**Metal-gear micro servo for robot joints**

**Who needs it and why**
- Builders of small walking robots, arms and grippers, whose plastic-toothed servos strip when a limb is knocked.
- The product is a positional hobby servo with metal gears. It must know its angle as soon as power comes on.

**Performance**
- Stall torque: 0.22 N m at 6 V, 0.17 N m at 4.8 V.
- Lasting torque: 0.06 N m (0.3 kg at 20 mm).
- Speed: 60° in 0.10 s at 6 V, 0.12 s at 4.8 V.
- Travel: 180°. Turning it further by hand must not harm the sensor.
- Lost motion at the horn: 2° at most.
- Supply current: 1 A at most.

**Loads on the output**
- 22 N sideways at the shaft tip, from a push rod on a 10 mm horn.
- 50 N downward, when a thumb presses the horn on.

**Must fit**
- Plate opening 23.2 x 12.6 mm; two M2 screws 28 mm apart.
- Stock horns: 40-tooth spline, 4.9 mm across, M2.5 screw.
- Three-way 2.54 mm servo plug for 0.64 mm square pins, on a 150 mm lead.
- Pulses of 0.5 to 2.5 ms at 50 Hz.

**Size and mass**
- At most 37 mm long, 16.5 mm above the underside of the mounting ears and 18.5 mm below it, lead excluded.
- At most 15 g with lead.

**Environment**
- Dry, indoors, some dust.

**Volume and cost**
- 300,000 a year.
- Factory cost aim: 4.50 euros.

**Our shop**
- We make small drives. In house: milling, stamping, plastic and metal injection moulding, turning, grinding, gear cutting (finest hob module 0.3), coil winding and board assembly. Suppliers cover die casting, sintering, heat treatment, plating, die cutting, motors, sensors and standard parts.

**Design reasoning**

**What the joint asks of the drive**

60° in 0.10 s is 600°/s, and the stall torque is 0.22 N m. Through a 12.6 mm opening only a very small motor fits, so the reduction is large and the last teeth carry the highest load. The horn adds 22 N sideways and 50 N downward.

**Packing the opening**

I choose a flat-sided brushed motor, 8 x 10 x 12 mm, and put the angle sensor directly under the output. Laid flat, the motor needs 12 mm plus 2.35 mm of shaft, 8.4 mm of sensor and two 0.85 mm walls: 24.5 mm, too long for the opening. Upright, the sum is 8 + 8.4 + 1.7 = 18.1 mm. The rest of the 23 mm case holds a gear axle's seat, a partition and the lead.

The gears lie above a deck. Below it, deck 0.9, motor 12, its tail 0.4, air 0.2 and board 0.8 take 14.3 mm. The case reaches 16.4 mm below the ears, which leaves room for components and floor.

**A window for the ratio**

The motor gives 1.5 mN m behind its bridge and 32,000 rpm unloaded at 6 V. With an assumed gear efficiency of 0.6, torque needs at least 0.22 / (0.0015 x 0.6) = 244:1. Speed allows at most 192,000 / 600 = 320:1 at 6 V and 153,600 / 500 = 307:1 at 4.8 V, both before friction. A winding for 26,000 rpm would allow only 250:1 at 4.8 V, so I stay near the lower end and leave the rest to the train's drag.

Three stages would need about 6.3:1 each, or 7:44 teeth. At module 0.3 that wheel has a pitch diameter of 13.2 mm, wider than the opening. Four stages of 7:28, 7:31, 8:30 and 8:30 give 249:1, and the largest wheel is 9.57 mm over its tips.

The gears stand in two stacks. Gears 1 and 3 share a fixed pin 5.7 mm from the output axis; gear 2 turns on the output axis. The motor is 5.25 mm beyond the pin.

**Teeth, metals and face widths**

Working back from stall with equal losses per stage, the wheels' tangential loads are 49 N at the output gear, then 15, 4.3 and 1.2 N. Their faces are 2.6, 1.3, 1.0 and 0.8 mm.

Pinions of seven and eight teeth would be undercut, so they are shifted outward by 0.55 module and their wheels inward by as much, which keeps the centre distances. Each gear loses 0.02 mm of tooth thickness so that the meshes run free on moulded centres.

The three wheels and the motor pinion are brass, quick to turn and hob. Pinion 1 is phosphor bronze. Pinions 2 and 3 carry more load on few teeth and are case-hardened 16MnCr5. Each wheel is pressed over its pinion's turned-down teeth, which act as keys, so torque does not rely on friction.

The output gear is hardened stainless steel 420. Milling its teeth, stop lug, spline and pocket would take many cuts per piece. Metal injection moulding forms them together, and at this volume the cost aim decides for it. The thread is tapped before hardening, and the journal is ground after it.

**Output and sensor on one line**

A potentiometer gives an absolute angle at switch-on. Its hardened 1.35 mm shaft rises through the deck, serves as gear 2's axle and steadies the output from below. A separate axle there would push the sensor off the output axis and add a mesh with its own backlash. An acetal coupling grips the shaft's flats 0.04 mm tight, so at nominal sizes there is no play between output and sensor.

The upper bearing is an oil-filled sintered bush of 5 mm bore. The bearings' middles are 11.7 mm apart. With push rod and tooth loads in the worst direction for each bearing, the bush takes about 62 N, or 9 MPa on 5 x 1.35 mm. The potentiometer's brass bush takes about 26 N, between 7 and 8 MPa. A ball bearing would run with less friction, but at these slow swings the bush is enough and the cost aim favours it.

The gear pin is a hardened 1 mm dowel. As a simple beam over 7.3 mm, with 52 N at the output mesh, it sees about 650 MPa, too much for a soft pin.

**Ending the travel**

A lug on the output gear meets ribs in the top cover at 93° each way; the potentiometer reaches 105°. At stall, 0.22 N m / 4.2 mm = 52 N acts on 2 mm², or 26 MPa. Struck at full speed they bear 92 MPa, near the breaking stress of moist PA6-GF30. The controller stores both 90° ends, so commands do not reach the ribs.

**A case in three mouldings**

All three parts are PA6-GF30, each from a straight-pull mould. The middle case carries the deck, with the seats for pin, motor and potentiometer in one piece, so one mould sets their centres at the deck. The top cover carries both the output bush and the ears, so the horn's main side load reaches the plate without crossing a seam. Lips on the deck locate it with 0.03 mm a side. The bottom cover backs the motor and holds the board. A two-part case would save a moulding, but the deck has gears above it and motor and sensor below, so both its faces must be open at assembly.

Four 1.2 x 20 mm screws enter from below and form their thread in the top cover. There are no seals, since the use is dry.

**Board and lead**

The board lies flat under motor and potentiometer, clamped between feet of the middle case and ledges of the bottom cover. The motor's tags are soldered straight into it. Three slack wires join the potentiometer. The lead's 1.2 mm cores pass through a 1 mm gap at a beaded jaw, which is there to keep a tug off the solder.

Motor, potentiometer, bush, dowel, screws and plug are bought.

**Assembly and service**

1. Press pin, potentiometer and motor into the deck.
2. Drop gears 1, 2 and 3 over the two standing axles.
3. Press the output gear, with its coupling, onto the sensor shaft at neutral, and grease the train.
4. Lower the top cover with its bush.
5. Solder the board in, lay the lead, fit the bottom cover and drive the screws.
6. Store neutral and both ends, test, then stick on the label.

The label crosses only the upper seam. The board can be reached with the label in place; the gears cannot.

**Check against the brief**

- Opening: to be tested. The case is 23 x 12.4 mm, 12.5 mm over the label. That leaves only 0.1 mm in all across the width, which moulding spread could use up; the case must then be made narrower.
- Mount, horn and plug: met. Holes 28 mm apart, 40 teeth on 4.9 mm, M2.5 thread, 2.54 mm pitch, 150 mm lead. How tightly stock horns sit on the moulded spline is to be tested.
- Signal: the controller's input is laid out for 0.5 to 2.5 ms at 50 Hz; to be tested with its software.
- Size: met. 32.8 mm long, 14.6 mm above the ears' underside, 16.4 mm below it.
- Mass: about 13.4 g estimated; to be tested.
- Stall torque: 0.0015 x 249 x 0.6 = 0.22 N m at 6 V and about 0.175 at 4.8 V; to be tested, as the efficiency is assumed. Below 0.59 it falls short, and the motor or ratio must change.
- Lasting torque: 0.28 A in 6.25 ohm gives 0.5 W in the winding; temperature to be tested.
- Speed: 60 x 249 / 192,000 = 0.078 s at 6 V and 60 x 249 / 153,600 = 0.097 s at 4.8 V, before friction and run-up. At 4.8 V the two together may take 19% of the speed, where a winding for 26,000 rpm would leave them nothing; to be tested.
- Travel: met, 180° with stops at 93° each way.
- Sensor protection: the stops come 12° before the sensor's own ends; to be tested, as a hand on the horn can exceed the stall torque. The ribs, which a full-speed blow brings near breaking, must first be enlarged, and worked out for a hand's torque too.
- Angle at switch-on: met by the potentiometer.
- Current: 6 V on 6.25 ohm of winding and 0.3 ohm of bridge gives 0.92 A at stall. A sudden reversal at speed can briefly draw more than 1 A unless the controller limits it, so its program shorts the motor nearly to a standstill ahead of each reversal, which slows reversals a little; to be tested.
- Lost motion: the output mesh alone gives 0.04 / 4.5 mm = 0.5°; about 1.6° is estimated in all. To be tested.
- Side load: bearing pressures as above. Where the sensor shaft enters the coupling, 26 N x 6.15 mm on a 1.35 mm round gives about 660 MPa in bending, which relies on its hardening. Strength and wear to be tested.
- Horn pressing: 50 N on gear 2's 1.4 mm² end ring puts 35 MPa on the deck, whose 0.5 mm roof there also bends, at about 80 MPa as a cantilever; to be tested, and the roof thickened if it gives.
- Dry, dusty use: to be tested; unsealed seams can let fine dust in.
- Volume: the moulded and hobbed parts are chosen for 300,000 a year; output to be tested in production.
- Cost: not costed, so 4.50 euros isn't shown; parts and assembly must be priced before release. The moulded output gear, the plain bush and the sensor shaft's double use serve it.

Three more weak spots stay open. Wheel 3's brass flanks are the first to wear at stall: 16 N on 1.3 mm of face gives about 950 MPa by Hertz at the pitch point, far above the yield of brass, so this wheel must become hardened steel. There is no clutch, so a hard knock goes through the teeth; the buyer must be asked how hard, and the teeth worked out for it. A lasting stall would burn the motor, so the controller cuts the duty to a third after 2 s. At 6 V that still leaves 2² / 6.25 = 0.64 W in the winding, more than the lasting torque does, so its temperature in a long stall is to be tested too, and the duty cut further if it overheats.

design.py (build123d, millimetres) builds the pieces and their assembly, and ends with product, the parts list, where each made piece names the folder of its shop programs. Its other words: bodies: what moves as one, the first standing still; joins: how the copies of a body hold; joints: a tree, each at 0 in the pose drawn; stops: copies that meet at the end of a range; couples: gears, screws, belts and cables; cables: drawn only; order: each copy with the way it comes from, and how far; show: about six seconds of the product at work; stands: false if it is held, hung or bolted down; mounted: what a wall, door or bench holds; part_of: the larger machine; yearly: how many are made in a year; spec: the ratings, loads, sizes and flows of such a product; drives: what moves each axis; tools: tool points with their payload; tolerances: datums, sizes and fits that matter, by piece. Part 1 of 2:

FILE: design.py
"""Metal-gear micro servo: a brushed motor turns the splined output through four spur stages; a potentiometer reads it."""
from functools import cache
from math import acos, cos, degrees, pi, radians, sin, tan

from build123d import *


# ---- Axes, along the case from its middle
MODULE, PRESSURE_ANGLE = 0.3, 20
SHIFT, TIP_CUT = 0.55, 0.1  # pinions shifted out and topped, wheels shifted in
BACKLASH = 0.02  # off each gear's teeth, so that they run free on moulded centres
PINION_ROOT_R, WHEEL_ROOT_R = 0.1, 0.2  # fillets at the teeth's roots
FAST_PINION, SLOW_PINION = 7, 8  # teeth: motor pinion and pinion 1; pinions 2 and 3
WHEEL_1, WHEEL_2, WHEEL_3, OUTPUT_TEETH = 28, 31, 30, 30  # teeth, 249 : 1 in all
OUTPUT_X = -4.5
PIN_X = OUTPUT_X + MODULE * (SLOW_PINION + OUTPUT_TEETH) / 2
MOTOR_X = PIN_X + MODULE * (FAST_PINION + WHEEL_1) / 2
GEAR_3_TURN = 180 / SLOW_PINION  # degrees at which each gear is in mesh when the output is at neutral
GEAR_2_TURN = (180 / WHEEL_3 - GEAR_3_TURN) * WHEEL_3 / SLOW_PINION
GEAR_1_TURN = -GEAR_2_TURN * WHEEL_2 / FAST_PINION
MOTOR_TURN = -GEAR_1_TURN * WHEEL_1 / FAST_PINION
TRAVEL = 93  # degrees each way to the stops; the controller uses 90 and the potentiometer has 105
LIFT = 17

# ---- Case; heights count from its underside
LENGTH, WIDTH, CORNER_R, EDGE_R = 23, 12.4, 0.8, 0.35
LOWER_SEAM, UPPER_SEAM, SHAFT_TIP = 3.5, 16.4, 31
WALL, FLOOR, PAD_T = 0.85, 0.9, 0.8
CASE_DRAFT, COVER_DRAFT = 0.5, 1
PLAY, LIP_PLAY = 0.1, 0.03  # a side at moulded faces; at the root of the lips that locate the top cover
PILOT_PRESS, RUNNING_PLAY = 0.03, 0.02  # across the seats of motor and potentiometer; across every journal
LEAD_IN, INSIDE_R = 0.2, 0.25
PIN_BAND, SEAT_BAND, BUSH_BAND, AXIS_ZONE = 0.03, 0.035, 0.045, 0.1  # plus or minus on the moulded seats, and the zone of their axes
CASE_H = UPPER_SEAM - LOWER_SEAM
DECK_L, DECK_W = (size - 2 * CASE_H * tan(radians(CASE_DRAFT)) for size in (LENGTH, WIDTH))
SEAM_CORNER_R = CORNER_R + (LENGTH - DECK_L) / 2
SCREW_PITCH = (20.6, 9.6)  # along and across the case
SCREW_D, SCREW_L, HEAD_D, HEAD_H = 1.2, 20, 2.1, 0.8
HEAD_R, POINT_L, RECESS_L, RECESS_W, RECESS_DEPTH = 0.55, 0.3, 1.2, 0.3, 0.55  # cross recess PH000
SCREW_HOLE, PILOT_D, PILOT_DEPTH = 1.3, 1, 6
POST_R = 1.45  # corner posts round the screws

# ---- Top cover; heights count from the upper seam
EAR_SPAN, EAR_T, EAR_CORNER_R = 32.8, 2.4, 0.6
MOUNT_PITCH, MOUNT_D, MOUNT_RING_R = 28, 2.2, 1.8  # micro servo mount: two M2 screws in ISO 273 fine holes
POCKET_L, POCKET_DEPTH, EAR_RIM, EAR_RIB = 3.9, 1.4, 0.95, 1.6
SHOULDER_H, CHAMFER_H, LOBE_H, BOSS_H = 7, 9.7, 10.65, 11.35
BOSS_R, LOBE_R, BLEND_R, BOSS_SLOPE = 5.96, 4.28, 2, 36
CROWN_R, RIB_END, RIB_W, RIB_CORNER_R, RIB_BLEND_R = 6, 4.2, 5, 1.2, 3.5  # the rib over the gear pin
SHAFT_HOLE, GEAR_ROOM_R, PIN_BOSS_R = 5.3, 5.08, 1.35
STOP_R, STOP_ARC = 3.55, 30  # the stops reach in to the bush; 2 mm2 bear 26 MPa at stall and 92 if struck at full speed

# ---- Middle case and bottom cover
PAD_L, STEP_H = 18.3, 1
LIP_T, LIP_H, LIP_LEAD_IN, END_LIP_L, SIDE_LIP_L, SIDE_LIP_X = 0.6, 0.8, 0.15, 5.6, 3, 6.8  # locate the top cover
THRUST_H, THRUST_R, DECK_HOLE, PIN_SEAT_R, PIN_SEAT_DEPTH = 0.2, 2.3, 1.45, 1.15, 2.5  # bosses under both gear stacks
POT_SEAT_R, POT_SEAT_H, POT_SEAT_ROOF = 2.4, 1.4, 0.5  # takes the potentiometer's bush; its roof bears gear 2
PARTITION_T, PARTITION_H = 0.95, 8  # motor pocket
KEY_T, KEY_W, KEY_PITCH, FOOT_T = 1, 1.7, 3.6, 0.7  # four ribs key the potentiometer and end in feet on the board
LEDGE_L, LEDGE_Y, BASE_LIP_XS = 1, 4.15, (OUTPUT_X, 0.7)  # ledges clamp the board's bare edges against those feet
MOTOR_RELIEF = 0.5  # room in the bottom cover's posts, so that the motor rests on three narrow shoulders only
NOTCH_W, TONGUE_H, LEAD_GAP, JAW_LEAD_IN = 4, 1.6, 1, 0.3  # the jaw squeezes the lead's cores by a sixth on tongue and end wall
JAW_BEAD = 0.15  # the jaw is a wall from side to side, and its bead bites into the insulation
LABEL_L, LABEL_H, LABEL_R, LABEL_T, LABEL_Z = 18, 14.8, 1.8, 0.1, 3.6

# ---- Gear stack; heights count from the underside
END_PLAY, FILM = 0.25, 0.05  # each stack's float between deck and cover, and the share of it under each gear
GEAR_GAP = END_PLAY + PLAY  # air between wheels: they stay apart when one stack floats up and the other down
STACK_Z = UPPER_SEAM + THRUST_H + FILM
FACE_1, FACE_2, FACE_3, OUTPUT_FACE = 0.8, 1, 1.3, 2.6
STUB = 0.15  # pinions 1 and 3 stand out under their wheels as thrust faces
WHEEL_1_Z = STACK_Z + STUB
WHEEL_2_Z = WHEEL_1_Z + FACE_1 + GEAR_GAP
WHEEL_3_Z = WHEEL_2_Z + FACE_2 + GEAR_GAP + FILM
OUTPUT_Z = WHEEL_3_Z + FACE_3 + GEAR_GAP + FILM
COUPLING_PROUD = 0.15  # the sensor coupling stands out under the output gear as its thrust face
COUPLING_Z, PINION_3_Z = OUTPUT_Z - COUPLING_PROUD, WHEEL_3_Z - STUB
PINION_1_L, PINION_2_L, PINION_3_L = PINION_3_Z - FILM - STACK_Z, COUPLING_Z - FILM - STACK_Z, OUTPUT_Z + OUTPUT_FACE + 2 * FILM - PINION_3_Z
PINION_2_HUB, PINION_3_HUB = 1.98, 1.7  # plain, so that the next wheel's teeth pass them
FAST_SEAT, SLOW_SEAT, SEAT_PRESS = 2.2, 2.5, 0.01  # each wheel sits on its pinion's turned-down teeth; this press closes the bore by 0.005
KEYWAY_W, KEYWAY_DEPTH = 0.55, 0.2  # the wheel has a keyway for each of those teeth, 0.02 tight on its flanks
EDGE_BREAK = 0.1
PIN_D, PIN_L, PIN_END_GAP, PIN_PRESS = 1, 12, 0.3, 0.01  # hardened dowel DIN 6325, tight in the deck and without play in the cover
SENSOR_D = 1.35  # the potentiometer's own shaft is the axle of gear 2 and the output's lower journal
PIN_BORE, SENSOR_BORE = PIN_D + RUNNING_PLAY, SENSOR_D + RUNNING_PLAY
PIN_Z = UPPER_SEAM + THRUST_H - PIN_SEAT_DEPTH
PIN_BOSS_Z = PINION_3_Z + PINION_3_L + END_PLAY - 2 * FILM

# ---- Output gear; heights count from its lower face
SPLINE_TEETH, SPLINE_D, SPLINE_ROOT = 40, 4.9, 4.55
SPLINE_LAND, SPLINE_L, SPLINE_CHAMFER = 0.06, 3.3, 0.35
OUTPUT_L = SHAFT_TIP - OUTPUT_Z
COLLAR_D, COLLAR_H = 6.6, 4.5
LUG_R, LUG_ARC, LUG_H = 4.85, 24, 4.4  # the stop lug fills two tooth gaps that never mesh
HORN_THREAD, HORN_PITCH, HORN_DEPTH, HORN_DRILL_DEPTH, DRILL_POINT = 2.5, 0.45, 3.8, 4.5, 118  # M2.5 horn screw
BUSH_BORE, BUSH_D, BUSH_L, BUSH_CHAMFER, BUSH_PROUD = 5, 7, 1.5, 0.15, 0.1  # sintered bush; its bore as pressed in
JOURNAL_D, BUSH_PRESS = BUSH_BORE - RUNNING_PLAY, 0.06
BUSH_Z = OUTPUT_Z + COLLAR_H + END_PLAY - 2 * FILM
COUPLING_D, COUPLING_W, COUPLING_L, COUPLING_PRESS = 3.6, 3, 4.15, 0.04  # keyed by two flats in a pocket of the output gear
GATE_ROOM, GATE_ROOM_W, GATE_ROOM_DEPTH = 0.6, 1.2, 0.55  # notches in that pocket's mouth take the coupling's gate mark, either way round
FLATS_W, FLATS_L, FLATS_PRESS = 1, 2.1, 0.04  # the shaft's flats are tight in the coupling's slot: the sensor has no lost motion
SLOT_DEPTH, WEDGE_ANGLE, TIP_GAP, TIP_BEVEL = 1.6, 20, 0.3, 30  # a wedge below the slot turns the shaft into line as the gear goes on
SENSOR_TOP = COUPLING_Z + COUPLING_L - TIP_GAP

# ---- Motor, potentiometer and board
DECK_Z = UPPER_SEAM - FLOOR  # the deck's underside
UNIT_PLAY = 0.05  # motor and potentiometer are drawn without brushes, windings, track and wiper
MOTOR_D, MOTOR_FLATS, MOTOR_L, MOTOR_BOSS_D, MOTOR_BOSS_H, MOTOR_TAIL = 10, 8, 12, 4, 0.8, 0.4
MOTOR_SHAFT_D, MOTOR_SHAFT_L, MOTOR_TAG_Y, MOTOR_TAG_L, TAG_W, TAG_T = 1, 2.35, 3.3, 1.8, 0.8, 0.25
CAN_R, CAN_FRONT, CAP_T, TAIL_D, MAGNET_BORE = 0.4, 0.6, 1.2, 3, 7
ARMATURE_D, ARMATURE_L, ARMATURE_Z, SLOT_L, SLOT_W, COMMUTATOR_D = 6.6, 6.4, -1.6, 1.6, 0.8, 2
MOTOR_PINION_L, MOTOR_PINION_BORE = 1.3, 0.985
POT_Z = DECK_Z - POT_SEAT_H  # the face that lies against its seat
POT_L, POT_W, POT_H, POT_ROOF, POT_ROTOR_D, POT_ROTOR_H = 8.4, 8, 2.4, 0.6, 6.6, 1
POT_BUSH_D, POT_BUSH_L = 3, 2.5  # brass; bears 7 MPa at stall with a push rod's load; its straight knurl is drawn plain
POT_CORNER, POT_TAG_X, POT_TAG_L, POT_TAG_PITCH = 1, 3.7, 1, 2
BOARD_L, BOARD_W, BOARD_T, BOARD_CORNER, BOARD_X, BOARD_PLAY = 18, 9.1, 0.8, 1.55, 0.7, 0.2
TAIL_GAP, TAIL_BARE_D = 0.2, 4  # air between the motor's tail and the board, which has no copper or via under it
BOARD_Z = DECK_Z - MOTOR_L - MOTOR_TAIL - TAIL_GAP  # the face toward the motor
LEAD_PAD_X, POT_PAD_X, PAD_PITCH = -2.4, 0.1, 1.5
LEAD_HOLE, POT_HOLE, MOTOR_HOLE = 0.7, 0.5, 1

# ---- Lead and plug
WIRE_D, POT_WIRE_D = 1.2, 0.6
POT_WIRE_R = 1.8  # the sensor wires' detour over the lead lets the board lift off the motor's tags
JAW_X = -LENGTH / 2 + WALL + LEAD_GAP
LEAD_X = JAW_X - LEAD_GAP / 2
PLUG_L, PLUG_W, PLUG_T, PLUG_PITCH, CONTACT_W, CONTACT_L = 14, 7.9, 2.6, 2.54, 1.7, 11  # JR servo plug
PLUG_KEY, PLUG_MOUTH, WINDOW, SOCKET_W, SOCKET_L = 0.5, 1, (2.5, 1.4, 1), 0.64, 7  # for 0.64 square header pins
CONTACT_X, COIL_R, COIL_X, PLUG_AT = 2, 13, 16, (0, 11, PLUG_T / 2)

UP = (Align.CENTER, Align.CENTER, Align.MIN)
DOWN = (Align.CENTER, Align.CENTER, Align.MAX)


def level(z):
    return Plane.XY.offset(z)


def polar(radius, angle):
    return radius * cos(radians(angle)), radius * sin(radians(angle))


def screw_places():
    return GridLocations(*SCREW_PITCH, 2, 2)


def key_places(pitch_across):
    """The four ribs beside the potentiometer, and the ledges under them."""
    return [Location((OUTPUT_X, 0)) * place for place in GridLocations(KEY_PITCH, pitch_across, 2, 2).local_locations]


def shift_of(teeth):
    return SHIFT if teeth <= SLOW_PINION else -SHIFT


def tip_d(teeth):
    return MODULE * (teeth + 2 + 2 * shift_of(teeth)) - (TIP_CUT if teeth <= SLOW_PINION else 0)


@cache
def gear_outline(teeth):
    """Involute spur gear with a tooth on +x."""
    shift, angle = shift_of(teeth), radians(PRESSURE_ANGLE)
    pitch_r = MODULE * teeth / 2
    base_r, tip_r, root_r = pitch_r * cos(angle), tip_d(teeth) / 2, pitch_r - MODULE * (1.25 - shift)
    thickness = MODULE * (pi / 2 + 2 * shift * tan(angle)) - BACKLASH

    def half_angle(r):
        roll = acos(min(1, base_r / r))
        return degrees(thickness / (2 * pitch_r) + tan(angle) - angle - tan(roll) + roll)

    radii = [base_r + (tip_r - base_r) * (k / 4) ** 1.5 for k in range(5)]
    with BuildSketch() as tooth:
        with BuildLine():
            for side in (1, -1):
                Spline(*[polar(r, side * half_angle(r)) for r in radii])
            ThreePointArc(polar(tip_r, half_angle(tip_r)), (tip_r, 0), polar(tip_r, -half_angle(tip_r)))
            Polyline(polar(base_r, half_angle(base_r)), (0, 0), polar(base_r, -half_angle(base_r)))
        make_face()
    with BuildSketch() as outline:
        Circle(root_r)
        with PolarLocations(0, teeth):
            add(tooth.sketch)
        fillet([v for v in outline.vertices() if Vector(v).length < (root_r + base_r) / 2], PINION_ROOT_R if teeth <= SLOW_PINION else WHEEL_ROOT_R)
    return outline.sketch


def double_d(diameter, across):
    """A round with two flats, which face +y and -y."""
    with BuildSketch() as section:
        Circle(diameter / 2)
        Rectangle(diameter + 1, across, mode=Mode.INTERSECT)
    return section.sketch


def sector(inner_r, outer_r, start, end):
    with BuildSketch() as piece:
        with BuildLine():
            for r in (inner_r, outer_r):
                CenterArc((0, 0), r, start, end - start)
            for angle in (start, end):
                Line(polar(inner_r, angle), polar(outer_r, angle))
        make_face()
    return piece.sketch


def room(length, width, depth, draft_angle):
    """The inside of a case part from its open side up, with a post round each screw."""
    with BuildPart() as inside:
        with BuildSketch() as outline:
            Rectangle(length - 2 * WALL, width - 2 * WALL)
            with screw_places():
                Circle(POST_R, mode=Mode.SUBTRACT)
            fillet(outline.vertices(), 2 * INSIDE_R)
        extrude(amount=depth, taper=draft_angle)
        fillet(inside.edges().group_by(Axis.Z)[-1], INSIDE_R)
    return inside.part


def hanging(sketch, top, depth, draft_angle):
    """An outline that is symmetric about x, extruded downward from a height with draft."""
    with BuildPart() as prism:
        extrude(sketch, depth, taper=draft_angle)
    return prism.part.moved(Location((0, 0, top), (180, 0, 0)))


def motor_pocket():
    """The motor's room at the lower seam, where it cuts into the two posts at that end."""
    with BuildSketch() as pocket:
        with Locations((MOTOR_X, 0)):
            Circle(MOTOR_D / 2 + PLAY + (DECK_Z - LOWER_SEAM) * tan(radians(CASE_DRAFT)))
            Rectangle(MOTOR_FLATS + 2 * PLAY, WIDTH, mode=Mode.INTERSECT)
    return pocket.sketch


# ---------------------------------------------------------------- case
@cache
def top_cover_skin():
    """The top cover's outside: gear box, ears, round boss, lobe and rib."""
    foot = SHOULDER_H - 2 * EDGE_R
    with BuildPart() as ears:
        with BuildSketch():
            RectangleRounded(EAR_SPAN, DECK_W, EAR_CORNER_R)
        extrude(amount=EAR_T, taper=COVER_DRAFT)
        fillet(ears.edges().group_by(Axis.Z)[-1], EDGE_R)
    with BuildPart() as step:  # the lobe is lower than the boss, but for a rib over the gear pin
        with Locations((OUTPUT_X, 0, LOBE_H)):
            Box(LENGTH, WIDTH, BOSS_H - LOBE_H, align=(Align.MIN, Align.CENTER, Align.MIN))
        with BuildSketch(level(LOBE_H)) as crown:
            with Locations((OUTPUT_X, 0)):
                Circle(CROWN_R)
                Rectangle(RIB_END - OUTPUT_X, RIB_W, align=(Align.MIN, Align.CENTER))
            fillet([v for v in crown.vertices() if abs(v.Y) > 1 and v.X < PIN_X], RIB_BLEND_R)
            fillet(crown.vertices().group_by(Axis.X)[-1], RIB_CORNER_R)
        extrude(amount=BOSS_H - LOBE_H, taper=BOSS_SLOPE, mode=Mode.SUBTRACT)
    with BuildPart() as boss:
        with BuildSketch(level(foot)) as plan:
            with Locations((OUTPUT_X, 0)):
                Circle(BOSS_R)
            with Locations((PIN_X, 0)):
                Circle(LOBE_R)
            fillet([v for v in plan.vertices() if abs(v.Y) > 1], BLEND_R)
        extrude(amount=CHAMFER_H - foot, taper=COVER_DRAFT)
        extrude(boss.faces().sort_by(Axis.Z)[-1], BOSS_H - CHAMFER_H, taper=BOSS_SLOPE)
        add(step.part, mode=Mode.SUBTRACT)
    with BuildPart() as skin:
        with BuildSketch():
            RectangleRounded(DECK_L, DECK_W, CORNER_R)
        extrude(amount=SHOULDER_H, taper=COVER_DRAFT)
        fillet(skin.edges().group_by(Axis.Z)[-1], EDGE_R)
        add(ears.part)
        add(boss.part)
    return skin.part


@cache
def make_top_cover():
    roof, ceiling = SHOULDER_H - FLOOR, BUSH_Z + BUSH_PROUD - UPPER_SEAM
    skin, inside = top_cover_skin(), room(DECK_L, DECK_W, roof, COVER_DRAFT)
    pin_boss, pin_hole_r = PIN_BOSS_Z - UPPER_SEAM, PIN_D / 2
    stop_face = 180 - TRAVEL - LUG_ARC / 2
    seat_r = (BUSH_D - BUSH_PRESS) / 2
    stops = [sector(STOP_R, BOSS_R - WALL / 2, start, start + STOP_ARC) for start in (stop_face - STOP_ARC, -stop_face)]
    with BuildPart() as cover:
        add(skin)
        add(inside, mode=Mode.SUBTRACT)
        # rooms for the output gear and its pinion
        with BuildSketch(level(roof - INSIDE_R)):
            with Locations((OUTPUT_X, 0)):
                Circle(GEAR_ROOM_R)
        extrude(amount=ceiling - roof + INSIDE_R, taper=COVER_DRAFT, mode=Mode.SUBTRACT)
        with BuildSketch(level(roof)):
            with Locations((PIN_X, 0)):
                Circle(LOBE_R - WALL)
        extrude(amount=ceiling - roof, taper=COVER_DRAFT, mode=Mode.SUBTRACT)
        with BuildSketch(level(ceiling)):
            with Locations((PIN_X, 0)):
                Circle(LOBE_R - WALL - LEAD_IN)
            with Locations((OUTPUT_X, 0)):
                Circle(GEAR_ROOM_R + LEAD_IN, mode=Mode.SUBTRACT)
        extrude(amount=LOBE_H - FLOOR - ceiling, mode=Mode.SUBTRACT)
        # the gear pin's upper seat and the two stops
        with Locations((PIN_X, 0, pin_boss)):
            Cylinder(PIN_BOSS_R, LOBE_H - FLOOR - pin_boss, align=UP)
        with Locations(Plane((PIN_X, 0, pin_boss), z_dir=(0, 0, -1))):
            CounterSinkHole(pin_hole_r, pin_hole_r + LEAD_IN, PIN_Z + PIN_L + PIN_END_GAP - PIN_BOSS_Z, 90)
        with BuildSketch(level(pin_boss)):
            with Locations((OUTPUT_X, 0)):
                add(stops)
        extrude(amount=ceiling - pin_boss)
        # the bush's seat; the bush stands proud of the ceiling as the output's thrust face
        with Locations(Plane((OUTPUT_X, 0, ceiling), z_dir=(0, 0, -1))):
            CounterSinkHole(seat_r, seat_r + EDGE_BREAK, BUSH_L - BUSH_PROUD, 90)
        with Locations((OUTPUT_X, 0, ceiling)):
            Cylinder(SHAFT_HOLE / 2, BOSS_H, align=UP, mode=Mode.SUBTRACT)
        # ears: one hole each, cored from below on both sides of it
        with BuildSketch() as pockets:
            with GridLocations(EAR_SPAN - 2 * EAR_RIM - POCKET_L, 0, 2, 1):
                Rectangle(POCKET_L, DECK_W - 2 * EAR_RIM)
            Rectangle(EAR_SPAN, EAR_RIB, mode=Mode.SUBTRACT)
            with GridLocations(MOUNT_PITCH, 0, 2, 1):
                Circle(MOUNT_RING_R, mode=Mode.SUBTRACT)
            fillet([v for v in pockets.vertices() if abs(v.Y) > 2 * MOUNT_RING_R], EDGE_R)
        extrude(amount=POCKET_DEPTH, mode=Mode.SUBTRACT)
        with GridLocations(MOUNT_PITCH, 0, 2, 1):
            Cylinder(MOUNT_D / 2, EAR_T, align=UP, mode=Mode.SUBTRACT)
        with Locations(Plane.XY.rotated((180, 0, 0))), screw_places():
            CounterSinkHole(PILOT_D / 2, SCREW_HOLE / 2, PILOT_DEPTH, 60)
    return cover.part


@cache
def middle_case_skin():
    """The middle case's outside, with the lips and the two thrust bosses on its deck."""
    lip_x, lip_y = ((size - LIP_T) / 2 - WALL - LIP_PLAY for size in (DECK_L, DECK_W))
    with BuildPart() as skin:
        with BuildSketch():
            RectangleRounded(LENGTH, WIDTH, SEAM_CORNER_R)
        extrude(amount=CASE_H, taper=CASE_DRAFT)
        chamfer(skin.edges().group_by(Axis.Z)[-1], EDGE_BREAK)
        with BuildSketch(level(CASE_H)):
            with GridLocations(2 * lip_x, 0, 2, 1):
                Rectangle(LIP_T, END_LIP_L)
            with GridLocations(2 * SIDE_LIP_X, 2 * lip_y, 2, 2):
                Rectangle(SIDE_LIP_L, LIP_T)
        extrude(amount=LIP_H, taper=2 * COVER_DRAFT)
        chamfer(skin.edges().group_by(Axis.Z)[-1], LIP_LEAD_IN)
        with Locations((PIN_X, 0, CASE_H)):
            Cylinder(PIN_SEAT_R, THRUST_H, align=UP)
        with Locations((OUTPUT_X, 0, CASE_H)):
            Cone(THRUST_R, THRUST_R - THRUST_H, THRUST_H, align=UP)
        with Locations((PIN_X, 0, CASE_H + THRUST_H)):
            CounterSinkHole((PIN_D - PIN_PRESS) / 2, PIN_D / 2 + EDGE_BREAK, PIN_SEAT_DEPTH, 90)
    return skin.part


@cache
def make_middle_case():
    deck, pin_floor, foot_y = DECK_Z - LOWER_SEAM, PIN_Z - LOWER_SEAM, WIDTH / 2 - WALL - PLAY
    skin, inside, pocket = middle_case_skin(), room(LENGTH, WIDTH, deck, CASE_DRAFT), motor_pocket()
    with BuildSketch() as partition:  # keys the motor by its flat
        with Locations((MOTOR_X - MOTOR_FLATS / 2 - PLAY - PARTITION_T / 2, 0)):
            Rectangle(PARTITION_T, WIDTH - WALL)
    with BuildSketch() as keys:  # four ribs key the potentiometer without play
        with Locations(key_places(POT_W + KEY_W - 2 * POT_SEAT_H * tan(radians(CASE_DRAFT)))):
            Rectangle(KEY_T, KEY_W)
    with BuildSketch() as feet:  # they reach past the seam and bear on the board
        with Locations(key_places(LEDGE_Y + foot_y)):
            Rectangle(FOOT_T, foot_y - LEDGE_Y)
    with BuildSketch() as tongue:  # closes the bottom cover's notch and faces its jaw
        with Locations((-(LENGTH - WALL) / 2, 0)):
            Rectangle(WALL, NOTCH_W - 2 * PLAY)
    ribs = [hanging(partition.sketch, deck, PARTITION_H, CASE_DRAFT), hanging(keys.sketch, deck, deck, CASE_DRAFT),
            hanging(feet.sketch, 0, LOWER_SEAM - BOARD_Z, COVER_DRAFT), hanging(tongue.sketch, 0, TONGUE_H, COVER_DRAFT)]
    with BuildPart() as case:
        add(skin)
        add(inside, mode=Mode.SUBTRACT)
        extrude(pocket, deck, taper=CASE_DRAFT, mode=Mode.SUBTRACT)
        add(ribs)
        with Locations((PIN_X, 0, deck)):
            Cylinder(PIN_SEAT_R, deck - pin_floor + FLOOR, align=DOWN)
        with Locations((PIN_X, 0, pin_floor)):
            Cylinder((PIN_D - PIN_PRESS) / 2, deck - pin_floor, align=UP, mode=Mode.SUBTRACT)
        # the seats into which motor and potentiometer are pressed, up to their front faces
        with Locations((OUTPUT_X, 0, deck)):
            Cylinder(POT_SEAT_R, POT_SEAT_H, align=DOWN)
        for x, d, mouth, end in ((MOTOR_X, MOTOR_BOSS_D, DECK_Z, UPPER_SEAM), (OUTPUT_X, POT_BUSH_D, POT_Z, UPPER_SEAM + THRUST_H - POT_SEAT_ROOF)):
            with Locations(Plane((x, 0, mouth - LOWER_SEAM), z_dir=(0, 0, -1))):
                CounterSinkHole((d - PILOT_PRESS) / 2, d / 2 + LEAD_IN, end - mouth, 90)
        with Locations((OUTPUT_X, 0, CASE_H + THRUST_H)):
            Hole(DECK_HOLE / 2, FLOOR + THRUST_H)
        with screw_places():
            Cylinder(SCREW_HOLE / 2, CASE_H, align=UP, mode=Mode.SUBTRACT)
    return case.part


@cache
def bottom_cover_skin():
    """The bottom cover's outside: a pad, a step across each end for the screw heads, and the lead's notch."""
    pad_block = hanging(RectangleRounded(PAD_L, WIDTH, EAR_CORNER_R), LOWER_SEAM, LOWER_SEAM, COVER_DRAFT)
    tray = hanging(RectangleRounded(LENGTH, WIDTH, SEAM_CORNER_R), LOWER_SEAM, LOWER_SEAM - STEP_H, COVER_DRAFT)
    with BuildPart() as pad:
        add(pad_block)
        fillet(pad.edges().group_by(Axis.Z)[0], EDGE_R)
    with BuildPart() as skin:
        add(tray)
        fillet(skin.edges().group_by(Axis.Z)[0], LEAD_IN)
        add(pad.part)
        with BuildSketch(Plane.XZ):
            Polygon((-LENGTH, 0), (JAW_X, 0), (JAW_X, LOWER_SEAM - JAW_BEAD), (JAW_X - JAW_BEAD, LOWER_SEAM), (-LENGTH, LOWER_SEAM), align=None)
        extrude(amount=NOTCH_W / 2, both=True, mode=Mode.SUBTRACT)
    return skin.part


@cache
def make_bottom_cover():
    skin, pocket, wall_y = bottom_cover_skin(), motor_pocket(), WIDTH / 2 - WALL
    lip_y, shoulder_x, jaw_top = BOARD_W / 2 + BOARD_PLAY, BOARD_X + BOARD_L / 2 + BOARD_PLAY, LOWER_SEAM + LIP_H
    lip_t = wall_y - PLAY - lip_y
    inside = room(LENGTH, WIDTH, LOWER_SEAM - STEP_H - FLOOR, COVER_DRAFT).moved(Location((0, 0, LOWER_SEAM), (180, 0, 0)))
    pit = hanging(RectangleRounded(PAD_L - 2 * WALL, 2 * wall_y, 2 * INSIDE_R), LOWER_SEAM, LOWER_SEAM - PAD_T, COVER_DRAFT)
    with BuildPart() as well:  # for the board's parts
        add(pit)
        fillet(well.edges().group_by(Axis.Z)[0], INSIDE_R)
    with BuildPart() as cover:
        add(skin)
        add([inside, well.part], mode=Mode.SUBTRACT)
        with BuildSketch(level(LOWER_SEAM)):
            add(pocket)
        extrude(amount=-MOTOR_RELIEF, mode=Mode.SUBTRACT)
        # ledges under the board
        with BuildSketch(level(PAD_T)):
            with Locations(key_places(LEDGE_Y + wall_y + PLAY)):
                Rectangle(LEDGE_L, wall_y + PLAY - LEDGE_Y)
        extrude(amount=BOARD_Z - BOARD_T - PAD_T)
        # three shoulders under the motor, and lips that enter the middle case
        with Locations([(x, 0, PAD_T) for x in (*BASE_LIP_XS, MOTOR_X)]), GridLocations(0, lip_y + wall_y + PLAY, 1, 2):
            Box(LEDGE_L, wall_y + PLAY - lip_y, LOWER_SEAM - PAD_T, align=UP)
        with Locations((shoulder_x, 0, STEP_H + FLOOR)):
            Box(WALL, LEDGE_L, LOWER_SEAM - STEP_H - FLOOR, align=(Align.MIN, Align.CENTER, Align.MIN))
        with Locations([(x, 0, LOWER_SEAM) for x in BASE_LIP_XS]), GridLocations(0, 2 * lip_y + lip_t, 1, 2):
            Box(LEDGE_L, lip_t, LIP_H, align=UP)
        chamfer(cover.edges().group_by(Axis.Z)[-1], LIP_LEAD_IN)
        # the jaw that grips the lead
        with Locations((JAW_X, 0, STEP_H + FLOOR)):
            Box(WALL, 2 * (wall_y + PLAY), LOWER_SEAM - STEP_H - FLOOR, align=(Align.MIN, Align.CENTER, Align.MIN))
        with BuildSketch(Plane.XZ):
            Polygon((JAW_X, LOWER_SEAM - JAW_BEAD), (JAW_X + WALL, LOWER_SEAM - JAW_BEAD), (JAW_X + WALL, jaw_top), (JAW_X + JAW_LEAD_IN, jaw_top),
                    (JAW_X, jaw_top - JAW_LEAD_IN), (JAW_X, LOWER_SEAM + JAW_BEAD), (JAW_X - JAW_BEAD, LOWER_SEAM), align=None)
        extrude(amount=NOTCH_W / 2, both=True)
        with screw_places():
            Cylinder(SCREW_HOLE / 2, LOWER_SEAM, align=UP, mode=Mode.SUBTRACT)
    return cover.part


def make_label():
    with BuildPart() as label:
        with BuildSketch():
            RectangleRounded(LABEL_L, LABEL_H, LABEL_R)
        extrude(amount=LABEL_T)
    return label.part


def make_case_screw():
    with BuildPart() as screw:
        Cylinder(HEAD_D / 2, HEAD_H, align=UP)
        fillet(screw.edges().sort_by(Axis.Z)[-1], HEAD_R)
        Cylinder(SCREW_D / 2, SCREW_L, align=DOWN)
        chamfer(screw.edges().sort_by(Axis.Z)[0], POINT_L)
        with BuildSketch(level(HEAD_H)):
            Rectangle(RECESS_L, RECESS_W)
            Rectangle(RECESS_W, RECESS_L)
        extrude(amount=-RECESS_DEPTH, mode=Mode.SUBTRACT)
    return screw.part


# ---------------------------------------------------------------- gear train
def keyed_bore(keys, seat):
    """A wheel's bore, with a keyway for each tooth of its pinion."""
    with BuildSketch() as bore:
        with PolarLocations(seat / 2, keys):
            Rectangle(seat / 2, KEYWAY_W)
        Circle(seat / 2, mode=Mode.INTERSECT)
        Circle(seat / 2 - KEYWAY_DEPTH)
    return bore.sketch


def wheel(teeth, face, keys, seat):
    outline, bore = gear_outline(teeth), keyed_bore(keys, seat)
    with BuildPart() as part:
        extrude(outline, face)
        with Locations((0, 0, face)):
            CounterSinkHole(seat / 2 - KEYWAY_DEPTH, (seat + EDGE_BREAK) / 2, face, 90)
        extrude(bore, face, dir=(0, 0, 1), mode=Mode.SUBTRACT)
    return part.part


def make_wheel_1():
    return wheel(WHEEL_1, FACE_1, FAST_PINION, FAST_SEAT)


def make_wheel_2():
    return wheel(WHEEL_2, FACE_2, SLOW_PINION, SLOW_SEAT)


def make_wheel_3():
    return wheel(WHEEL_3, FACE_3, SLOW_PINION, SLOW_SEAT)


def seat_profile(teeth, seat, start, end, length):
    """(radius, z) along a pinion's blank: lead-in, the wheel's seat, the shoulder and the full teeth."""
    seat_r, tip_r = (seat + SEAT_PRESS) / 2, tip_d(teeth) / 2
    return [(seat_r - EDGE_BREAK, start), (seat_r, start + EDGE_BREAK), (seat_r, end), (tip_r, end), (tip_r, length)]


HUB_L = WHEEL_2_Z - STACK_Z
PINION_1_BLANK = seat_profile(FAST_PINION, FAST_SEAT, 0, STUB + FACE_1, PINION_1_L)
PINION_2_BLANK = [(PINION_2_HUB / 2, 0), (PINION_2_HUB / 2, HUB_L), *seat_profile(SLOW_PINION, SLOW_SEAT, HUB_L, HUB_L + FACE_2, PINION_2_L)]
PINION_3_BLANK = [(PINION_3_HUB / 2, 0), (PINION_3_HUB / 2, STUB), *seat_profile(SLOW_PINION, SLOW_SEAT, STUB, STUB + FACE_3, PINION_3_L)]
MOTOR_PINION_BLANK = [(tip_d(FAST_PINION) / 2, 0), (tip_d(FAST_PINION) / 2, MOTOR_PINION_L)]


def pinion(teeth, blank, bore):
    outline, length = gear_outline(teeth), blank[-1][1]
    with BuildPart() as part:
        extrude(outline, length)
        if len(blank) > 2:
            with BuildSketch(Plane.XZ):
                Polygon(*blank[:-2], (tip_d(teeth), blank[-2][1]), (tip_d(teeth), 0), align=None)
            revolve(axis=Axis.Z, mode=Mode.SUBTRACT)
        Cylinder(bore / 2, length, align=UP, mode=Mode.SUBTRACT)
    return part.part


def make_motor_pinion():
    return pinion(FAST_PINION, MOTOR_PINION_BLANK, MOTOR_PINION_BORE)


def make_pinion_1():
    return pinion(FAST_PINION, PINION_1_BLANK, PIN_BORE)


def make_pinion_2():
    return pinion(SLOW_PINION, PINION_2_BLANK, SENSOR_BORE)


def make_pinion_3():
    return pinion(SLOW_PINION, PINION_3_BLANK, PIN_BORE)


@cache
def output_gear_blank(stock=0.0):
    """The output gear as moulded: teeth, stop lug, collar, journal (with stock) and spline."""
    teeth, lug = gear_outline(OUTPUT_TEETH), sector(COLLAR_D / 4, LUG_R, 180 - LUG_ARC / 2, 180 + LUG_ARC / 2)
    spline_z, pitch, land = OUTPUT_L - SPLINE_L, 360 / SPLINE_TEETH, degrees(SPLINE_LAND / SPLINE_D)
    flanks = ((SPLINE_D, -land), (SPLINE_D, land), (SPLINE_ROOT, pitch / 2))
    with BuildPart() as gear:
        extrude(teeth, OUTPUT_FACE)
        extrude(lug, LUG_H, dir=(0, 0, 1))
        Cylinder(COLLAR_D / 2, COLLAR_H, align=UP)
        Cylinder(JOURNAL_D / 2 + stock, spline_z, align=UP)
        with BuildSketch(level(spline_z)):
            Polygon(*[polar(d / 2, k * pitch + angle) for k in range(SPLINE_TEETH) for d, angle in flanks], align=None)
        extrude(amount=SPLINE_L)
        with BuildSketch(Plane.XZ):
            Polygon((SPLINE_D / 2 - SPLINE_CHAMFER, OUTPUT_L), (SPLINE_D / 2 + 1, OUTPUT_L - SPLINE_CHAMFER - 1), (SPLINE_D / 2 + 1, OUTPUT_L), align=None)
        revolve(axis=Axis.Z, mode=Mode.SUBTRACT)
    return gear.part


def coupling_pocket():
    """The sensor coupling's room in the output gear, with its lead-in and the notches for its gate mark."""
    section, mouth = double_d(COUPLING_D, COUPLING_W), double_d(COUPLING_D + 2 * LEAD_IN, COUPLING_W + 2 * LEAD_IN)
    with BuildPart() as pocket:
        extrude(section, COUPLING_L - COUPLING_PROUD)
        extrude(mouth, 2 * LEAD_IN, taper=45)
        Box(COUPLING_D + 2 * GATE_ROOM, GATE_ROOM_W, GATE_ROOM_DEPTH, align=UP)
    return pocket.part


def horn_hole():
    """The horn screw's hole before it is tapped; it is cored to the shape of the tap drill."""
    radius = (HORN_THREAD - HORN_PITCH) / 2
    with BuildPart() as hole:
        with Locations((0, 0, OUTPUT_L - HORN_DRILL_DEPTH)):
            Cylinder(radius, HORN_DRILL_DEPTH, align=UP)
            Cone(0, radius, radius / tan(radians(DRILL_POINT / 2)), align=DOWN)
    return hole.part


def make_output_gear():
    blank, pocket, hole = output_gear_blank(), coupling_pocket(), horn_hole()
    with BuildPart() as gear:
        add(blank)
        add([pocket, hole], mode=Mode.SUBTRACT)
        with Locations((0, 0, OUTPUT_L)):
            CounterSinkHole(HORN_THREAD / 2, HORN_THREAD / 2 + LEAD_IN, HORN_DEPTH, 90)
    return gear.part


@cache
def sensor_coupling_skin():
    section = double_d(COUPLING_D + COUPLING_PRESS, COUPLING_W + COUPLING_PRESS)
    with BuildPart() as skin:
        extrude(section, COUPLING_L)
        chamfer(skin.edges().group_by(Axis.Z)[-1], LEAD_IN)
    return skin.part


def make_sensor_coupling():
    """Round below, where it steadies the output gear on the potentiometer's shaft, and slotted above, where it grips the flats."""
    skin, slot_z, slot_w = sensor_coupling_skin(), COUPLING_L - SLOT_DEPTH, FLATS_W - FLATS_PRESS
    wedge_y = slot_w / 2 + slot_z * tan(radians(WEDGE_ANGLE))
    with BuildPart() as bore:
        Cylinder(SENSOR_D / 2, COUPLING_L, align=UP)
        with BuildSketch(Plane.YZ):
            Polygon((slot_w / 2, COUPLING_L), (slot_w / 2, slot_z), (wedge_y, 0), (wedge_y, COUPLING_L), align=None)
            mirror(about=Plane.YZ)
        extrude(amount=SENSOR_D, both=True, mode=Mode.SUBTRACT)
        Cone(SENSOR_D / 2 + LEAD_IN, SENSOR_D / 2, LEAD_IN, align=UP)
    with BuildPart() as coupling:
        add(skin)
        add(bore.part, mode=Mode.SUBTRACT)
    return coupling.part


def make_output_bush():
    with BuildPart() as bush:
        Cylinder(BUSH_D / 2, BUSH_L, align=UP)
        chamfer(bush.edges().filter_by(GeomType.CIRCLE), BUSH_CHAMFER)
        with Locations(Plane.XY.rotated((180, 0, 0))):
            CounterSinkHole(BUSH_BORE / 2, BUSH_BORE / 2 + BUSH_CHAMFER, BUSH_L, 90)
    return bush.part


def make_gear_pin():
    with BuildPart() as pin:
        Cylinder(PIN_D / 2, PIN_L, align=UP)
        chamfer(pin.edges().filter_by(GeomType.CIRCLE), EDGE_BREAK)
    return pin.part


# ---------------------------------------------------------------- motor, sensor, board and plug
def make_motor():
    """Can with magnets and brush cap; the origin is on its front face."""
    with BuildPart() as motor:
        with BuildSketch():
            Circle(MOTOR_D / 2)
            Rectangle(MOTOR_FLATS, MOTOR_D, mode=Mode.INTERSECT)
        extrude(amount=-MOTOR_L)
        fillet(motor.edges().group_by(Axis.Z)[-1], CAN_R)
        Cylinder(MOTOR_BOSS_D / 2, MOTOR_BOSS_H, align=UP)
        chamfer(motor.edges().group_by(Axis.Z)[-1], EDGE_BREAK)
        with Locations((0, 0, -MOTOR_L)):
            Cylinder(TAIL_D / 2, MOTOR_TAIL, align=DOWN)
            with GridLocations(0, 2 * MOTOR_TAG_Y, 1, 2):
                Box(TAG_W, TAG_T, MOTOR_TAG_L, align=DOWN)
        with Locations((0, 0, -CAN_FRONT)):
            Cylinder(MAGNET_BORE / 2, MOTOR_L - CAN_FRONT - CAP_T, align=DOWN, mode=Mode.SUBTRACT)
        with Locations((0, 0, MOTOR_BOSS_H)):
            Hole((MOTOR_SHAFT_D + UNIT_PLAY) / 2, MOTOR_BOSS_H + MOTOR_L - UNIT_PLAY)
    return motor.part


def make_motor_rotor():
    """Shaft, three-pole armature and commutator."""
    with BuildPart() as rotor:
        with Locations((0, 0, MOTOR_SHAFT_L)):
            Cylinder(MOTOR_SHAFT_D / 2, MOTOR_SHAFT_L + MOTOR_L - 2 * UNIT_PLAY, align=DOWN)
        with BuildSketch(level(ARMATURE_Z)):
            Circle(ARMATURE_D / 2)
            with PolarLocations(ARMATURE_D / 2, 3):
                Rectangle(2 * SLOT_L, SLOT_W, mode=Mode.SUBTRACT)
        extrude(amount=-ARMATURE_L)
        with Locations((0, 0, -CAN_FRONT - UNIT_PLAY)):
            Cylinder(COMMUTATOR_D / 2, MOTOR_L - CAN_FRONT - CAP_T - 2 * UNIT_PLAY, align=DOWN)
    return rotor.part


def make_potentiometer():
    """Body with tags; the origin of all three parts is on the face that lies against the seat."""
    with BuildPart() as body:
        Box(POT_L, POT_W, POT_H, align=DOWN)
        chamfer(body.edges().filter_by(Axis.Z), POT_CORNER)
        chamfer(body.edges().group_by(Axis.Z)[-1], LEAD_IN)
        Hole(POT_BUSH_D / 2, POT_ROOF)
        Hole(SENSOR_D / 2 + PLAY, POT_H)
        with Locations((0, 0, -POT_ROOF)):
            Cylinder(POT_ROTOR_D / 2 + PLAY, POT_ROTOR_H + 2 * UNIT_PLAY, align=DOWN, mode=Mode.SUBTRACT)
        with Locations((POT_TAG_X, 0, -POT_H)), GridLocations(0, POT_TAG_PITCH, 1, 3):
            Box(TAG_T, TAG_W, POT_TAG_L, align=DOWN)
    return body.part


def make_potentiometer_bush():
    with BuildPart() as bush:
        with Locations((0, 0, -POT_ROOF)):
            Cylinder(POT_BUSH_D / 2, POT_BUSH_L, align=UP)
        chamfer(bush.edges().group_by(Axis.Z)[-1], BUSH_CHAMFER)
        Hole(SENSOR_BORE / 2)
    return bush.part


def make_potentiometer_rotor():
    """Hardened shaft with two flats at its tip; the wiper's carrier is fast on it."""
    flats = double_d(SENSOR_D, FLATS_W)
    with BuildPart() as rotor:
        with Locations((0, 0, -POT_H)):
            Cylinder(SENSOR_D / 2, SENSOR_TOP - FLATS_L - POT_Z + POT_H, align=UP)
        with BuildSketch(level(SENSOR_TOP - FLATS_L - POT_Z)):
            add(flats)
        extrude(amount=FLATS_L - LEAD_IN)
        extrude(rotor.faces().sort_by(Axis.Z)[-1], LEAD_IN, taper=TIP_BEVEL)
        with Locations((0, 0, -POT_ROOF - UNIT_PLAY)):
            Cylinder(POT_ROTOR_D / 2, POT_ROTOR_H, align=DOWN)
    return rotor.part


def make_control_board():
    """The bare board, parts side up; the origin lies under the middle of the case."""
    with BuildPart() as board:
        with BuildSketch() as outline:
            with Locations((BOARD_X, 0)):
                Rectangle(BOARD_L, BOARD_W)
            chamfer(outline.vertices(), BOARD_CORNER)
            for x, pitch, count, d in ((LEAD_PAD_X, PAD_PITCH, 3, LEAD_HOLE), (POT_PAD_X, PAD_PITCH, 3, POT_HOLE), (MOTOR_X, 2 * MOTOR_TAG_Y, 2, MOTOR_HOLE)):
                with Locations((x, 0)), GridLocations(0, pitch, 1, count):
                    Circle(d / 2, mode=Mode.SUBTRACT)
        extrude(amount=BOARD_T)
    return board.part


def make_plug():
    """Three-way housing along +x from the end that the lead enters; two chamfers key it."""
    start = (Align.MIN, Align.CENTER, Align.CENTER)
    with BuildPart() as plug:
        Box(PLUG_L, PLUG_W, PLUG_T, align=start)
        chamfer(plug.edges().filter_by(Axis.X).group_by(Axis.Z)[0], PLUG_KEY)
        with GridLocations(0, PLUG_PITCH, 1, 3):
            Box(CONTACT_X + CONTACT_L, CONTACT_W, CONTACT_W, align=start, mode=Mode.SUBTRACT)
            Box(PLUG_L, PLUG_MOUTH, PLUG_MOUTH, align=start, mode=Mode.SUBTRACT)
            with Locations((PLUG_L / 2, 0, PLUG_T / 2)):  # latch window
                Box(*WINDOW, mode=Mode.SUBTRACT)
    return plug.part


def make_plug_contact():
    # the crimp wings, the socket's spring and the tang that latches in the housing's window are left off
    with BuildPart() as contact:
        Box(CONTACT_L, CONTACT_W, CONTACT_W, align=(Align.MIN, Align.CENTER, Align.CENTER))
        with Locations((CONTACT_L, 0, 0)):
            Box(SOCKET_L, SOCKET_W, SOCKET_W, align=(Align.MAX, Align.CENTER, Align.CENTER), mode=Mode.SUBTRACT)
    return contact.part


def at(x, z, y=0, turn=(0, 0, 0)):
    """A place given from the middle of the case's underside."""
    return Location((x, y, LIFT + z), turn)

if __name__ == "__main__":
    case_screw, contact = make_case_screw(), make_plug_contact()
    label_middle = LABEL_Z + LABEL_H / 2
    label_y = -WIDTH / 2 + (label_middle - LOWER_SEAM) * tan(radians(CASE_DRAFT))
    assembly = Compound(children=[
        at(0, LOWER_SEAM) * make_middle_case(),  # Middle case-1
        at(0, UPPER_SEAM) * make_top_cover(),  # Top cover-1
        at(0, 0) * make_bottom_cover(),  # Bottom cover-1
        *[at(p.position.X, STEP_H, p.position.Y, (180, 0, 0)) * case_screw for p in screw_places()],  # Case screw
        at(0, label_middle, label_y, (90 - CASE_DRAFT, 0, 0)) * make_label(),  # Label-1
        at(MOTOR_X, DECK_Z) * make_motor(),  # Motor-1
        at(MOTOR_X, DECK_Z) * make_motor_rotor(),  # Motor rotor-1
        at(MOTOR_X, DECK_Z + MOTOR_SHAFT_L - MOTOR_PINION_L, turn=(0, 0, MOTOR_TURN)) * make_motor_pinion(),  # Motor pinion-1
        at(PIN_X, PIN_Z) * make_gear_pin(),  # Gear pin-1
        at(PIN_X, WHEEL_1_Z, turn=(0, 0, GEAR_1_TURN)) * make_wheel_1(),  # Wheel 1-1
        at(PIN_X, STACK_Z, turn=(0, 0, GEAR_1_TURN)) * make_pinion_1(),  # Pinion 1-1
        at(OUTPUT_X, WHEEL_2_Z, turn=(0, 0, GEAR_2_TURN)) * make_wheel_2(),  # Wheel 2-1
        at(OUTPUT_X, STACK_Z, turn=(0, 0, GEAR_2_TURN)) * make_pinion_2(),  # Pinion 2-1
        at(PIN_X, WHEEL_3_Z, turn=(0, 0, GEAR_3_TURN)) * make_wheel_3(),  # Wheel 3-1
        at(PIN_X, PINION_3_Z, turn=(0, 0, GEAR_3_TURN)) * make_pinion_3(),  # Pinion 3-1
        at(OUTPUT_X, OUTPUT_Z) * make_output_gear(),  # Output gear-1
        at(OUTPUT_X, COUPLING_Z) * make_sensor_coupling(),  # Sensor coupling-1
        at(OUTPUT_X, BUSH_Z) * make_output_bush(),  # Output bush-1
        at(OUTPUT_X, POT_Z, turn=(0, 0, 180)) * make_potentiometer(),  # Potentiometer-1
        at(OUTPUT_X, POT_Z) * make_potentiometer_bush(),  # Potentiometer bush-1
        at(OUTPUT_X, POT_Z) * make_potentiometer_rotor(),  # Potentiometer rotor-1
        at(0, BOARD_Z, turn=(180, 0, 0)) * make_control_board(),  # Control board-1
        Location(PLUG_AT) * make_plug(),  # Plug-1
        *[Location(PLUG_AT) * Location((CONTACT_X, k * PLUG_PITCH, 0)) * contact for k in (-1, 0, 1)],  # Plug contact
    ])


def point(x, z, y=0):
    return [x, y, LIFT + z]


def lead_wire(k, finish):
    """One core of the lead (k = -1, 0, 1 from the label side): board, slack loop, grip, hanging bend, floor, plug."""
    y, floor, loop_r = k * WIRE_D, WIRE_D / 2, (LEAD_PAD_X - LEAD_X) / 2
    loop_z, (plug_x, plug_y, plug_z) = LOWER_SEAM + LIP_H - JAW_LEAD_IN, PLUG_AT
    way = [
        (point(LEAD_PAD_X, BOARD_Z, k * PAD_PITCH), [0, 0, 1]),
        (point(LEAD_PAD_X, loop_z, k * PAD_PITCH), [0, 0, 1]),
        (point(LEAD_X + loop_r, loop_z + loop_r, k * (PAD_PITCH + WIRE_D) / 2), [-1, 0, 0]),
        (point(LEAD_X, loop_z, y), [0, 0, -1]),
        (point(LEAD_X, LOWER_SEAM - TONGUE_H + JAW_LEAD_IN, y), [0, 0, -1]),
        (point(-10.7 - 0.3 * k, 0, y), [-0.4 - 0.15 * k, 0, -1]),
        (point(-11.7 - 0.55 * k, -2.9 + 0.4 * k, y), [0, 0, -1]),
        (point(-10.35 + 0.3 * k, -5.85, y), [0.65 + 0.3 * k, 0, -1]),
        (point(-7.45 + 1.1 * k, -9.15, y), [1.05 + 0.15 * k, 0, -1]),
        ([COIL_X - 6, y, floor], [1, 0, 0]),
        ([COIL_X, y, floor], [1, 0, 0]),
        ([COIL_X + COIL_R - y, COIL_R, floor], [0, 1, 0]),
        ([COIL_X, 2 * COIL_R - y, floor], [-1, 0, 0]),
        ([-COIL_X, 2 * COIL_R - y, floor], [-1, 0, 0]),
        ([-COIL_X - COIL_R + plug_y / 2 + y, COIL_R + plug_y / 2, floor], [0, -1, 0]),
        ([-COIL_X, plug_y + y, floor], [1, 0, 0]),
        ([plug_x - 1, plug_y + k * PLUG_PITCH, plug_z], [1, 0, 0]),
        ([plug_x + CONTACT_X, plug_y + k * PLUG_PITCH, plug_z], [1, 0, 0]),
    ]
    return {"d": WIRE_D, "finish": finish, "through": [["case", place, heading] for place, heading in way]}


def sensor_wire(k, finish):
    """One wire from a tag of the potentiometer, over the lead's loop, to the board."""
    tag_x, tag_z = OUTPUT_X - POT_TAG_X, POT_Z - POT_H - POT_TAG_L
    way = [
        (point(tag_x, tag_z, k * POT_TAG_PITCH), [0, 0, -1]),
        (point(tag_x + POT_WIRE_R, tag_z - POT_WIRE_R, k * POT_TAG_PITCH), [1, 0, 0]),
        (point(POT_PAD_X - POT_WIRE_R, tag_z - POT_WIRE_R, k * PAD_PITCH), [1, 0, 0]),
        (point(POT_PAD_X, tag_z - 2 * POT_WIRE_R, k * PAD_PITCH), [0, 0, -1]),
        (point(POT_PAD_X, BOARD_Z, k * PAD_PITCH), [0, 0, -1]),
    ]
    return {"d": POT_WIRE_D, "finish": finish, "through": [["case", place, heading] for place, heading in way]}


def hinge(name, x, z, **more):
    return {"name": name, "type": "hinge", "on": "case", "moves": name, "at": point(x, z), "axis": [0, 0, 1], **more}


def from_above(*copies):
    return {"put": list(copies), "from": [0, 0, 1], "travel": 20}


def from_below(*copies):
    return {"put": list(copies), "from": [0, 0, -1], "travel": 24}


def compound_gear(n):
    return {"group": f"gear {n}", "steps": [{"put": [f"Pinion {n}-1"]}, from_below(f"Wheel {n}-1")]}


def held(place, d, band, **more):
    """A moulded seat that is held about the size as drawn."""
    return {"at": place, "d": d, "size": [-band, band], **more}


PIN_SEAT, POT_SEAT, MOTOR_SEAT = ([x, 0, CASE_H - FLOOR / 2] for x in (PIN_X, OUTPUT_X, MOTOR_X))
UPPER_PIN_SEAT, BUSH_SEAT = [PIN_X, 0, PIN_BOSS_Z + PIN_D - UPPER_SEAM], [OUTPUT_X, 0, BUSH_Z + BUSH_L / 2 - UPPER_SEAM]
SEAM_Y = (DECK_W - WALL) / 2
CASE = {"material": "PA6-GF30", "finish": "black plastic"}
BRASS = {"material": "brass C360", "finish": "brass"}
STEEL = {"material": "case-hardening steel 16MnCr5", "finish": "steel"}  # the two slow pinions; they run greased on hardened axles
MOTOR = "brushed DC motor 8 x 10 x 12, 6 V, 32000 rpm, 1.6 mN m and 0.96 A at stall"
POT = "servo potentiometer 5 kOhm, 210 deg, hardened 1.35 mm shaft in a knurled brass bush"
PLUG = "servo plug, 3-way 2.54 mm, 3 A, with crimp contacts"
SCREWS = [f"Case screw-{n}" for n in (1, 2, 3, 4)]
CONTACTS = [f"Plug contact-{n}" for n in (1, 2, 3)]

product = {
    "name": "Metal-gear micro servo",
    "yearly": 300000,
    "pieces": {
        "Top cover": {"folder": "top_cover", **CASE},
        "Middle case": {"folder": "middle_case", **CASE},
        "Bottom cover": {"folder": "bottom_cover", **CASE},
        "Label": {"folder": "label", "material": "PET", "finish": "#f01c34 plastic"},
        # Hardened to 48 HRC: at stall the roots of its teeth bear 320 MPa and their flanks 1760, on the case-hardened pinion 3.
        "Output gear": {"folder": "output_gear", "material": "stainless steel 420", "finish": "stainless steel"},
        "Sensor coupling": {"folder": "sensor_coupling", "material": "acetal (POM)", "finish": "black plastic"},
        "Wheel 1": {"folder": "wheel_1", **BRASS},
        "Wheel 2": {"folder": "wheel_2", **BRASS},
        "Wheel 3": {"folder": "wheel_3", **BRASS},
        "Motor pinion": {"folder": "motor_pinion", **BRASS},
        "Pinion 1": {"folder": "pinion_1", "material": "phosphor bronze", "finish": "bronze"},
        "Pinion 2": {"folder": "pinion_2", **STEEL},
        "Pinion 3": {"folder": "pinion_3", **STEEL},
        "Control board": {"folder": "control_board", "material": "FR4", "finish": "green plastic"},
        "Case screw": {"bought": "thread-forming pan head screw PA1.2x20, nickel plated", "material": "steel", "finish": "nickel",
                       "threads": [{"male": True, "d": SCREW_D, "pitch": -0.4, "from": [0, 0, 0], "to": [0, 0, -SCREW_L]}]},
        "Gear pin": {"bought": "dowel pin DIN 6325 1x12, hardened and ground", "material": "bearing steel 100Cr6", "finish": "steel"},
        "Output bush": {"bought": "sintered bronze bush 5 x 7 x 1.5, oil-filled", "material": "sintered bronze", "finish": "bronze"},
        "Motor": {"bought": MOTOR, "material": "steel", "finish": "zinc steel", "grams": 2.4},
        "Motor rotor": {"bought": MOTOR, "material": "steel", "finish": "copper", "grams": 1.1},
        "Potentiometer": {"bought": POT, "material": "bakelite", "finish": "#b8763a plastic", "grams": 0.25},
        "Potentiometer bush": {"bought": POT, **BRASS, "grams": 0.12},
        "Potentiometer rotor": {"bought": POT, "material": "stainless steel 420", "finish": "stainless steel", "grams": 0.22},
        "Plug": {"bought": PLUG, "material": "PA6", "finish": "black plastic", "grams": 0.2},
        "Plug contact": {"bought": PLUG, "material": "brass C260", "finish": "brass", "grams": 0.07},
    },
    "bodies": {
        "case": ["Middle case-1"],
        "output": ["Output gear-1", "Sensor coupling-1", "Potentiometer rotor-1"],
        "gear 3": ["Wheel 3-1", "Pinion 3-1"],
        "gear 2": ["Wheel 2-1", "Pinion 2-1"],
        "gear 1": ["Wheel 1-1", "Pinion 1-1"],
        "rotor": ["Motor rotor-1", "Motor pinion-1"],
    },
    "joins": [
        *[[f"Wheel {n}-1", f"Pinion {n}-1", "press"] for n in (1, 2, 3)],
        ["Motor pinion-1", "Motor rotor-1", "press"],
        ["Sensor coupling-1", "Output gear-1", "press"],
        ["Potentiometer rotor-1", "Sensor coupling-1", "press"],
        ["Gear pin-1", "Middle case-1", "press"],
        ["Output bush-1", "Top cover-1", "press"],
        ["Motor-1", "Middle case-1", "press"],
        ["Potentiometer bush-1", "Middle case-1", "press"],
        ["Control board-1", "Motor-1", "solder"],
        ["Label-1", "Middle case-1", "glue"],
        ["Label-1", "Top cover-1", "glue"],
    ],
    "joints": [
        hinge("output", OUTPUT_X, BUSH_Z, range=[-TRAVEL, TRAVEL]),
        hinge("gear 3", PIN_X, WHEEL_3_Z),
        hinge("gear 2", OUTPUT_X, WHEEL_2_Z),
        hinge("gear 1", PIN_X, WHEEL_1_Z),
        hinge("rotor", MOTOR_X, DECK_Z),
    ],
    "stops": [{"joint": "output", "at": end, "between": ["Output gear-1", "Top cover-1"]} for end in (-TRAVEL, TRAVEL)],
    "couples": [
        {"follows": "gear 3", "drive": "output", "ratio": -OUTPUT_TEETH / SLOW_PINION, "between": ["Pinion 3-1", "Output gear-1"]},
        {"follows": "gear 2", "drive": "gear 3", "ratio": -WHEEL_3 / SLOW_PINION, "between": ["Pinion 2-1", "Wheel 3-1"]},
        {"follows": "gear 1", "drive": "gear 2", "ratio": -WHEEL_2 / FAST_PINION, "between": ["Pinion 1-1", "Wheel 2-1"]},
        {"follows": "rotor", "drive": "gear 1", "ratio": -WHEEL_1 / FAST_PINION, "between": ["Motor pinion-1", "Wheel 1-1"]},
    ],
    # At 6 V the motor gives 1.5 mN m behind the bridge: x 249 x 0.6 = 0.22 N m at stall; 32000 rpm / 249 = 771 deg/s, less friction.
    # At 4.8 V: 0.175 N m, and 0.097 s for 60 deg before friction. The rated torque takes 0.28 A and leaves 0.5 W in the winding.
    "drives": [{"joint": "output", "by": ["Motor-1", "Motor rotor-1"], "rated": 0.06, "peak": 0.22, "speed": 600, "brake": False}],
    "tools": [{"on": "Output gear-1", "at": point(OUTPUT_X, SHAFT_TIP), "payload_kg": 0.3}],
    # Supply: 4.8 to 6 V, 0.92 A at stall (laid out for 1 A), from the host through the plug and the red (+) and brown (0 V) cores, 26 AWG, to J1.
    #   Plus is the middle contact, so a plug turned round does not reverse it. There is no fuse: the host limits the current.
    # Logic: 3.3 V, 5 mA, from regulator U3, for controller U1, the bridge's logic and the potentiometer.
    # Command: pulses of 0.5 to 2.5 ms at 50 Hz on the orange core, through R1 to U1; R2 holds the line low when the host lets go of it.
    # Motor: H-bridge U2 (1.8 A, shuts off on a short or when hot); the motor's two tags are soldered into the board at M1. There is no brake.
    #   A lasting stall would burn the motor: U1's program, which is loaded at TP1 to TP3, cuts the duty to a third after 2 s of it.
    #   Before each reversal it shorts the motor nearly to a standstill, to keep the supply current within 1 A.
    # Sensor: three wires from the potentiometer's tags to RV1; the wiper goes to U1's converter.
    #   Neutral and both ends of the travel are stored in U1 at the final test, so that no command reaches a stop.
    # Stop: there is no button; the host cuts the supply, and U1 puts the bridge to sleep when the pulses cease.
    "cables": [
        lead_wire(-1, "#ffa412 plastic"), lead_wire(0, "#e81c30 plastic"), lead_wire(1, "#5a2a30 plastic"),
        sensor_wire(-1, "black plastic"), sensor_wire(0, "white plastic"), sensor_wire(1, "red plastic"),
    ],
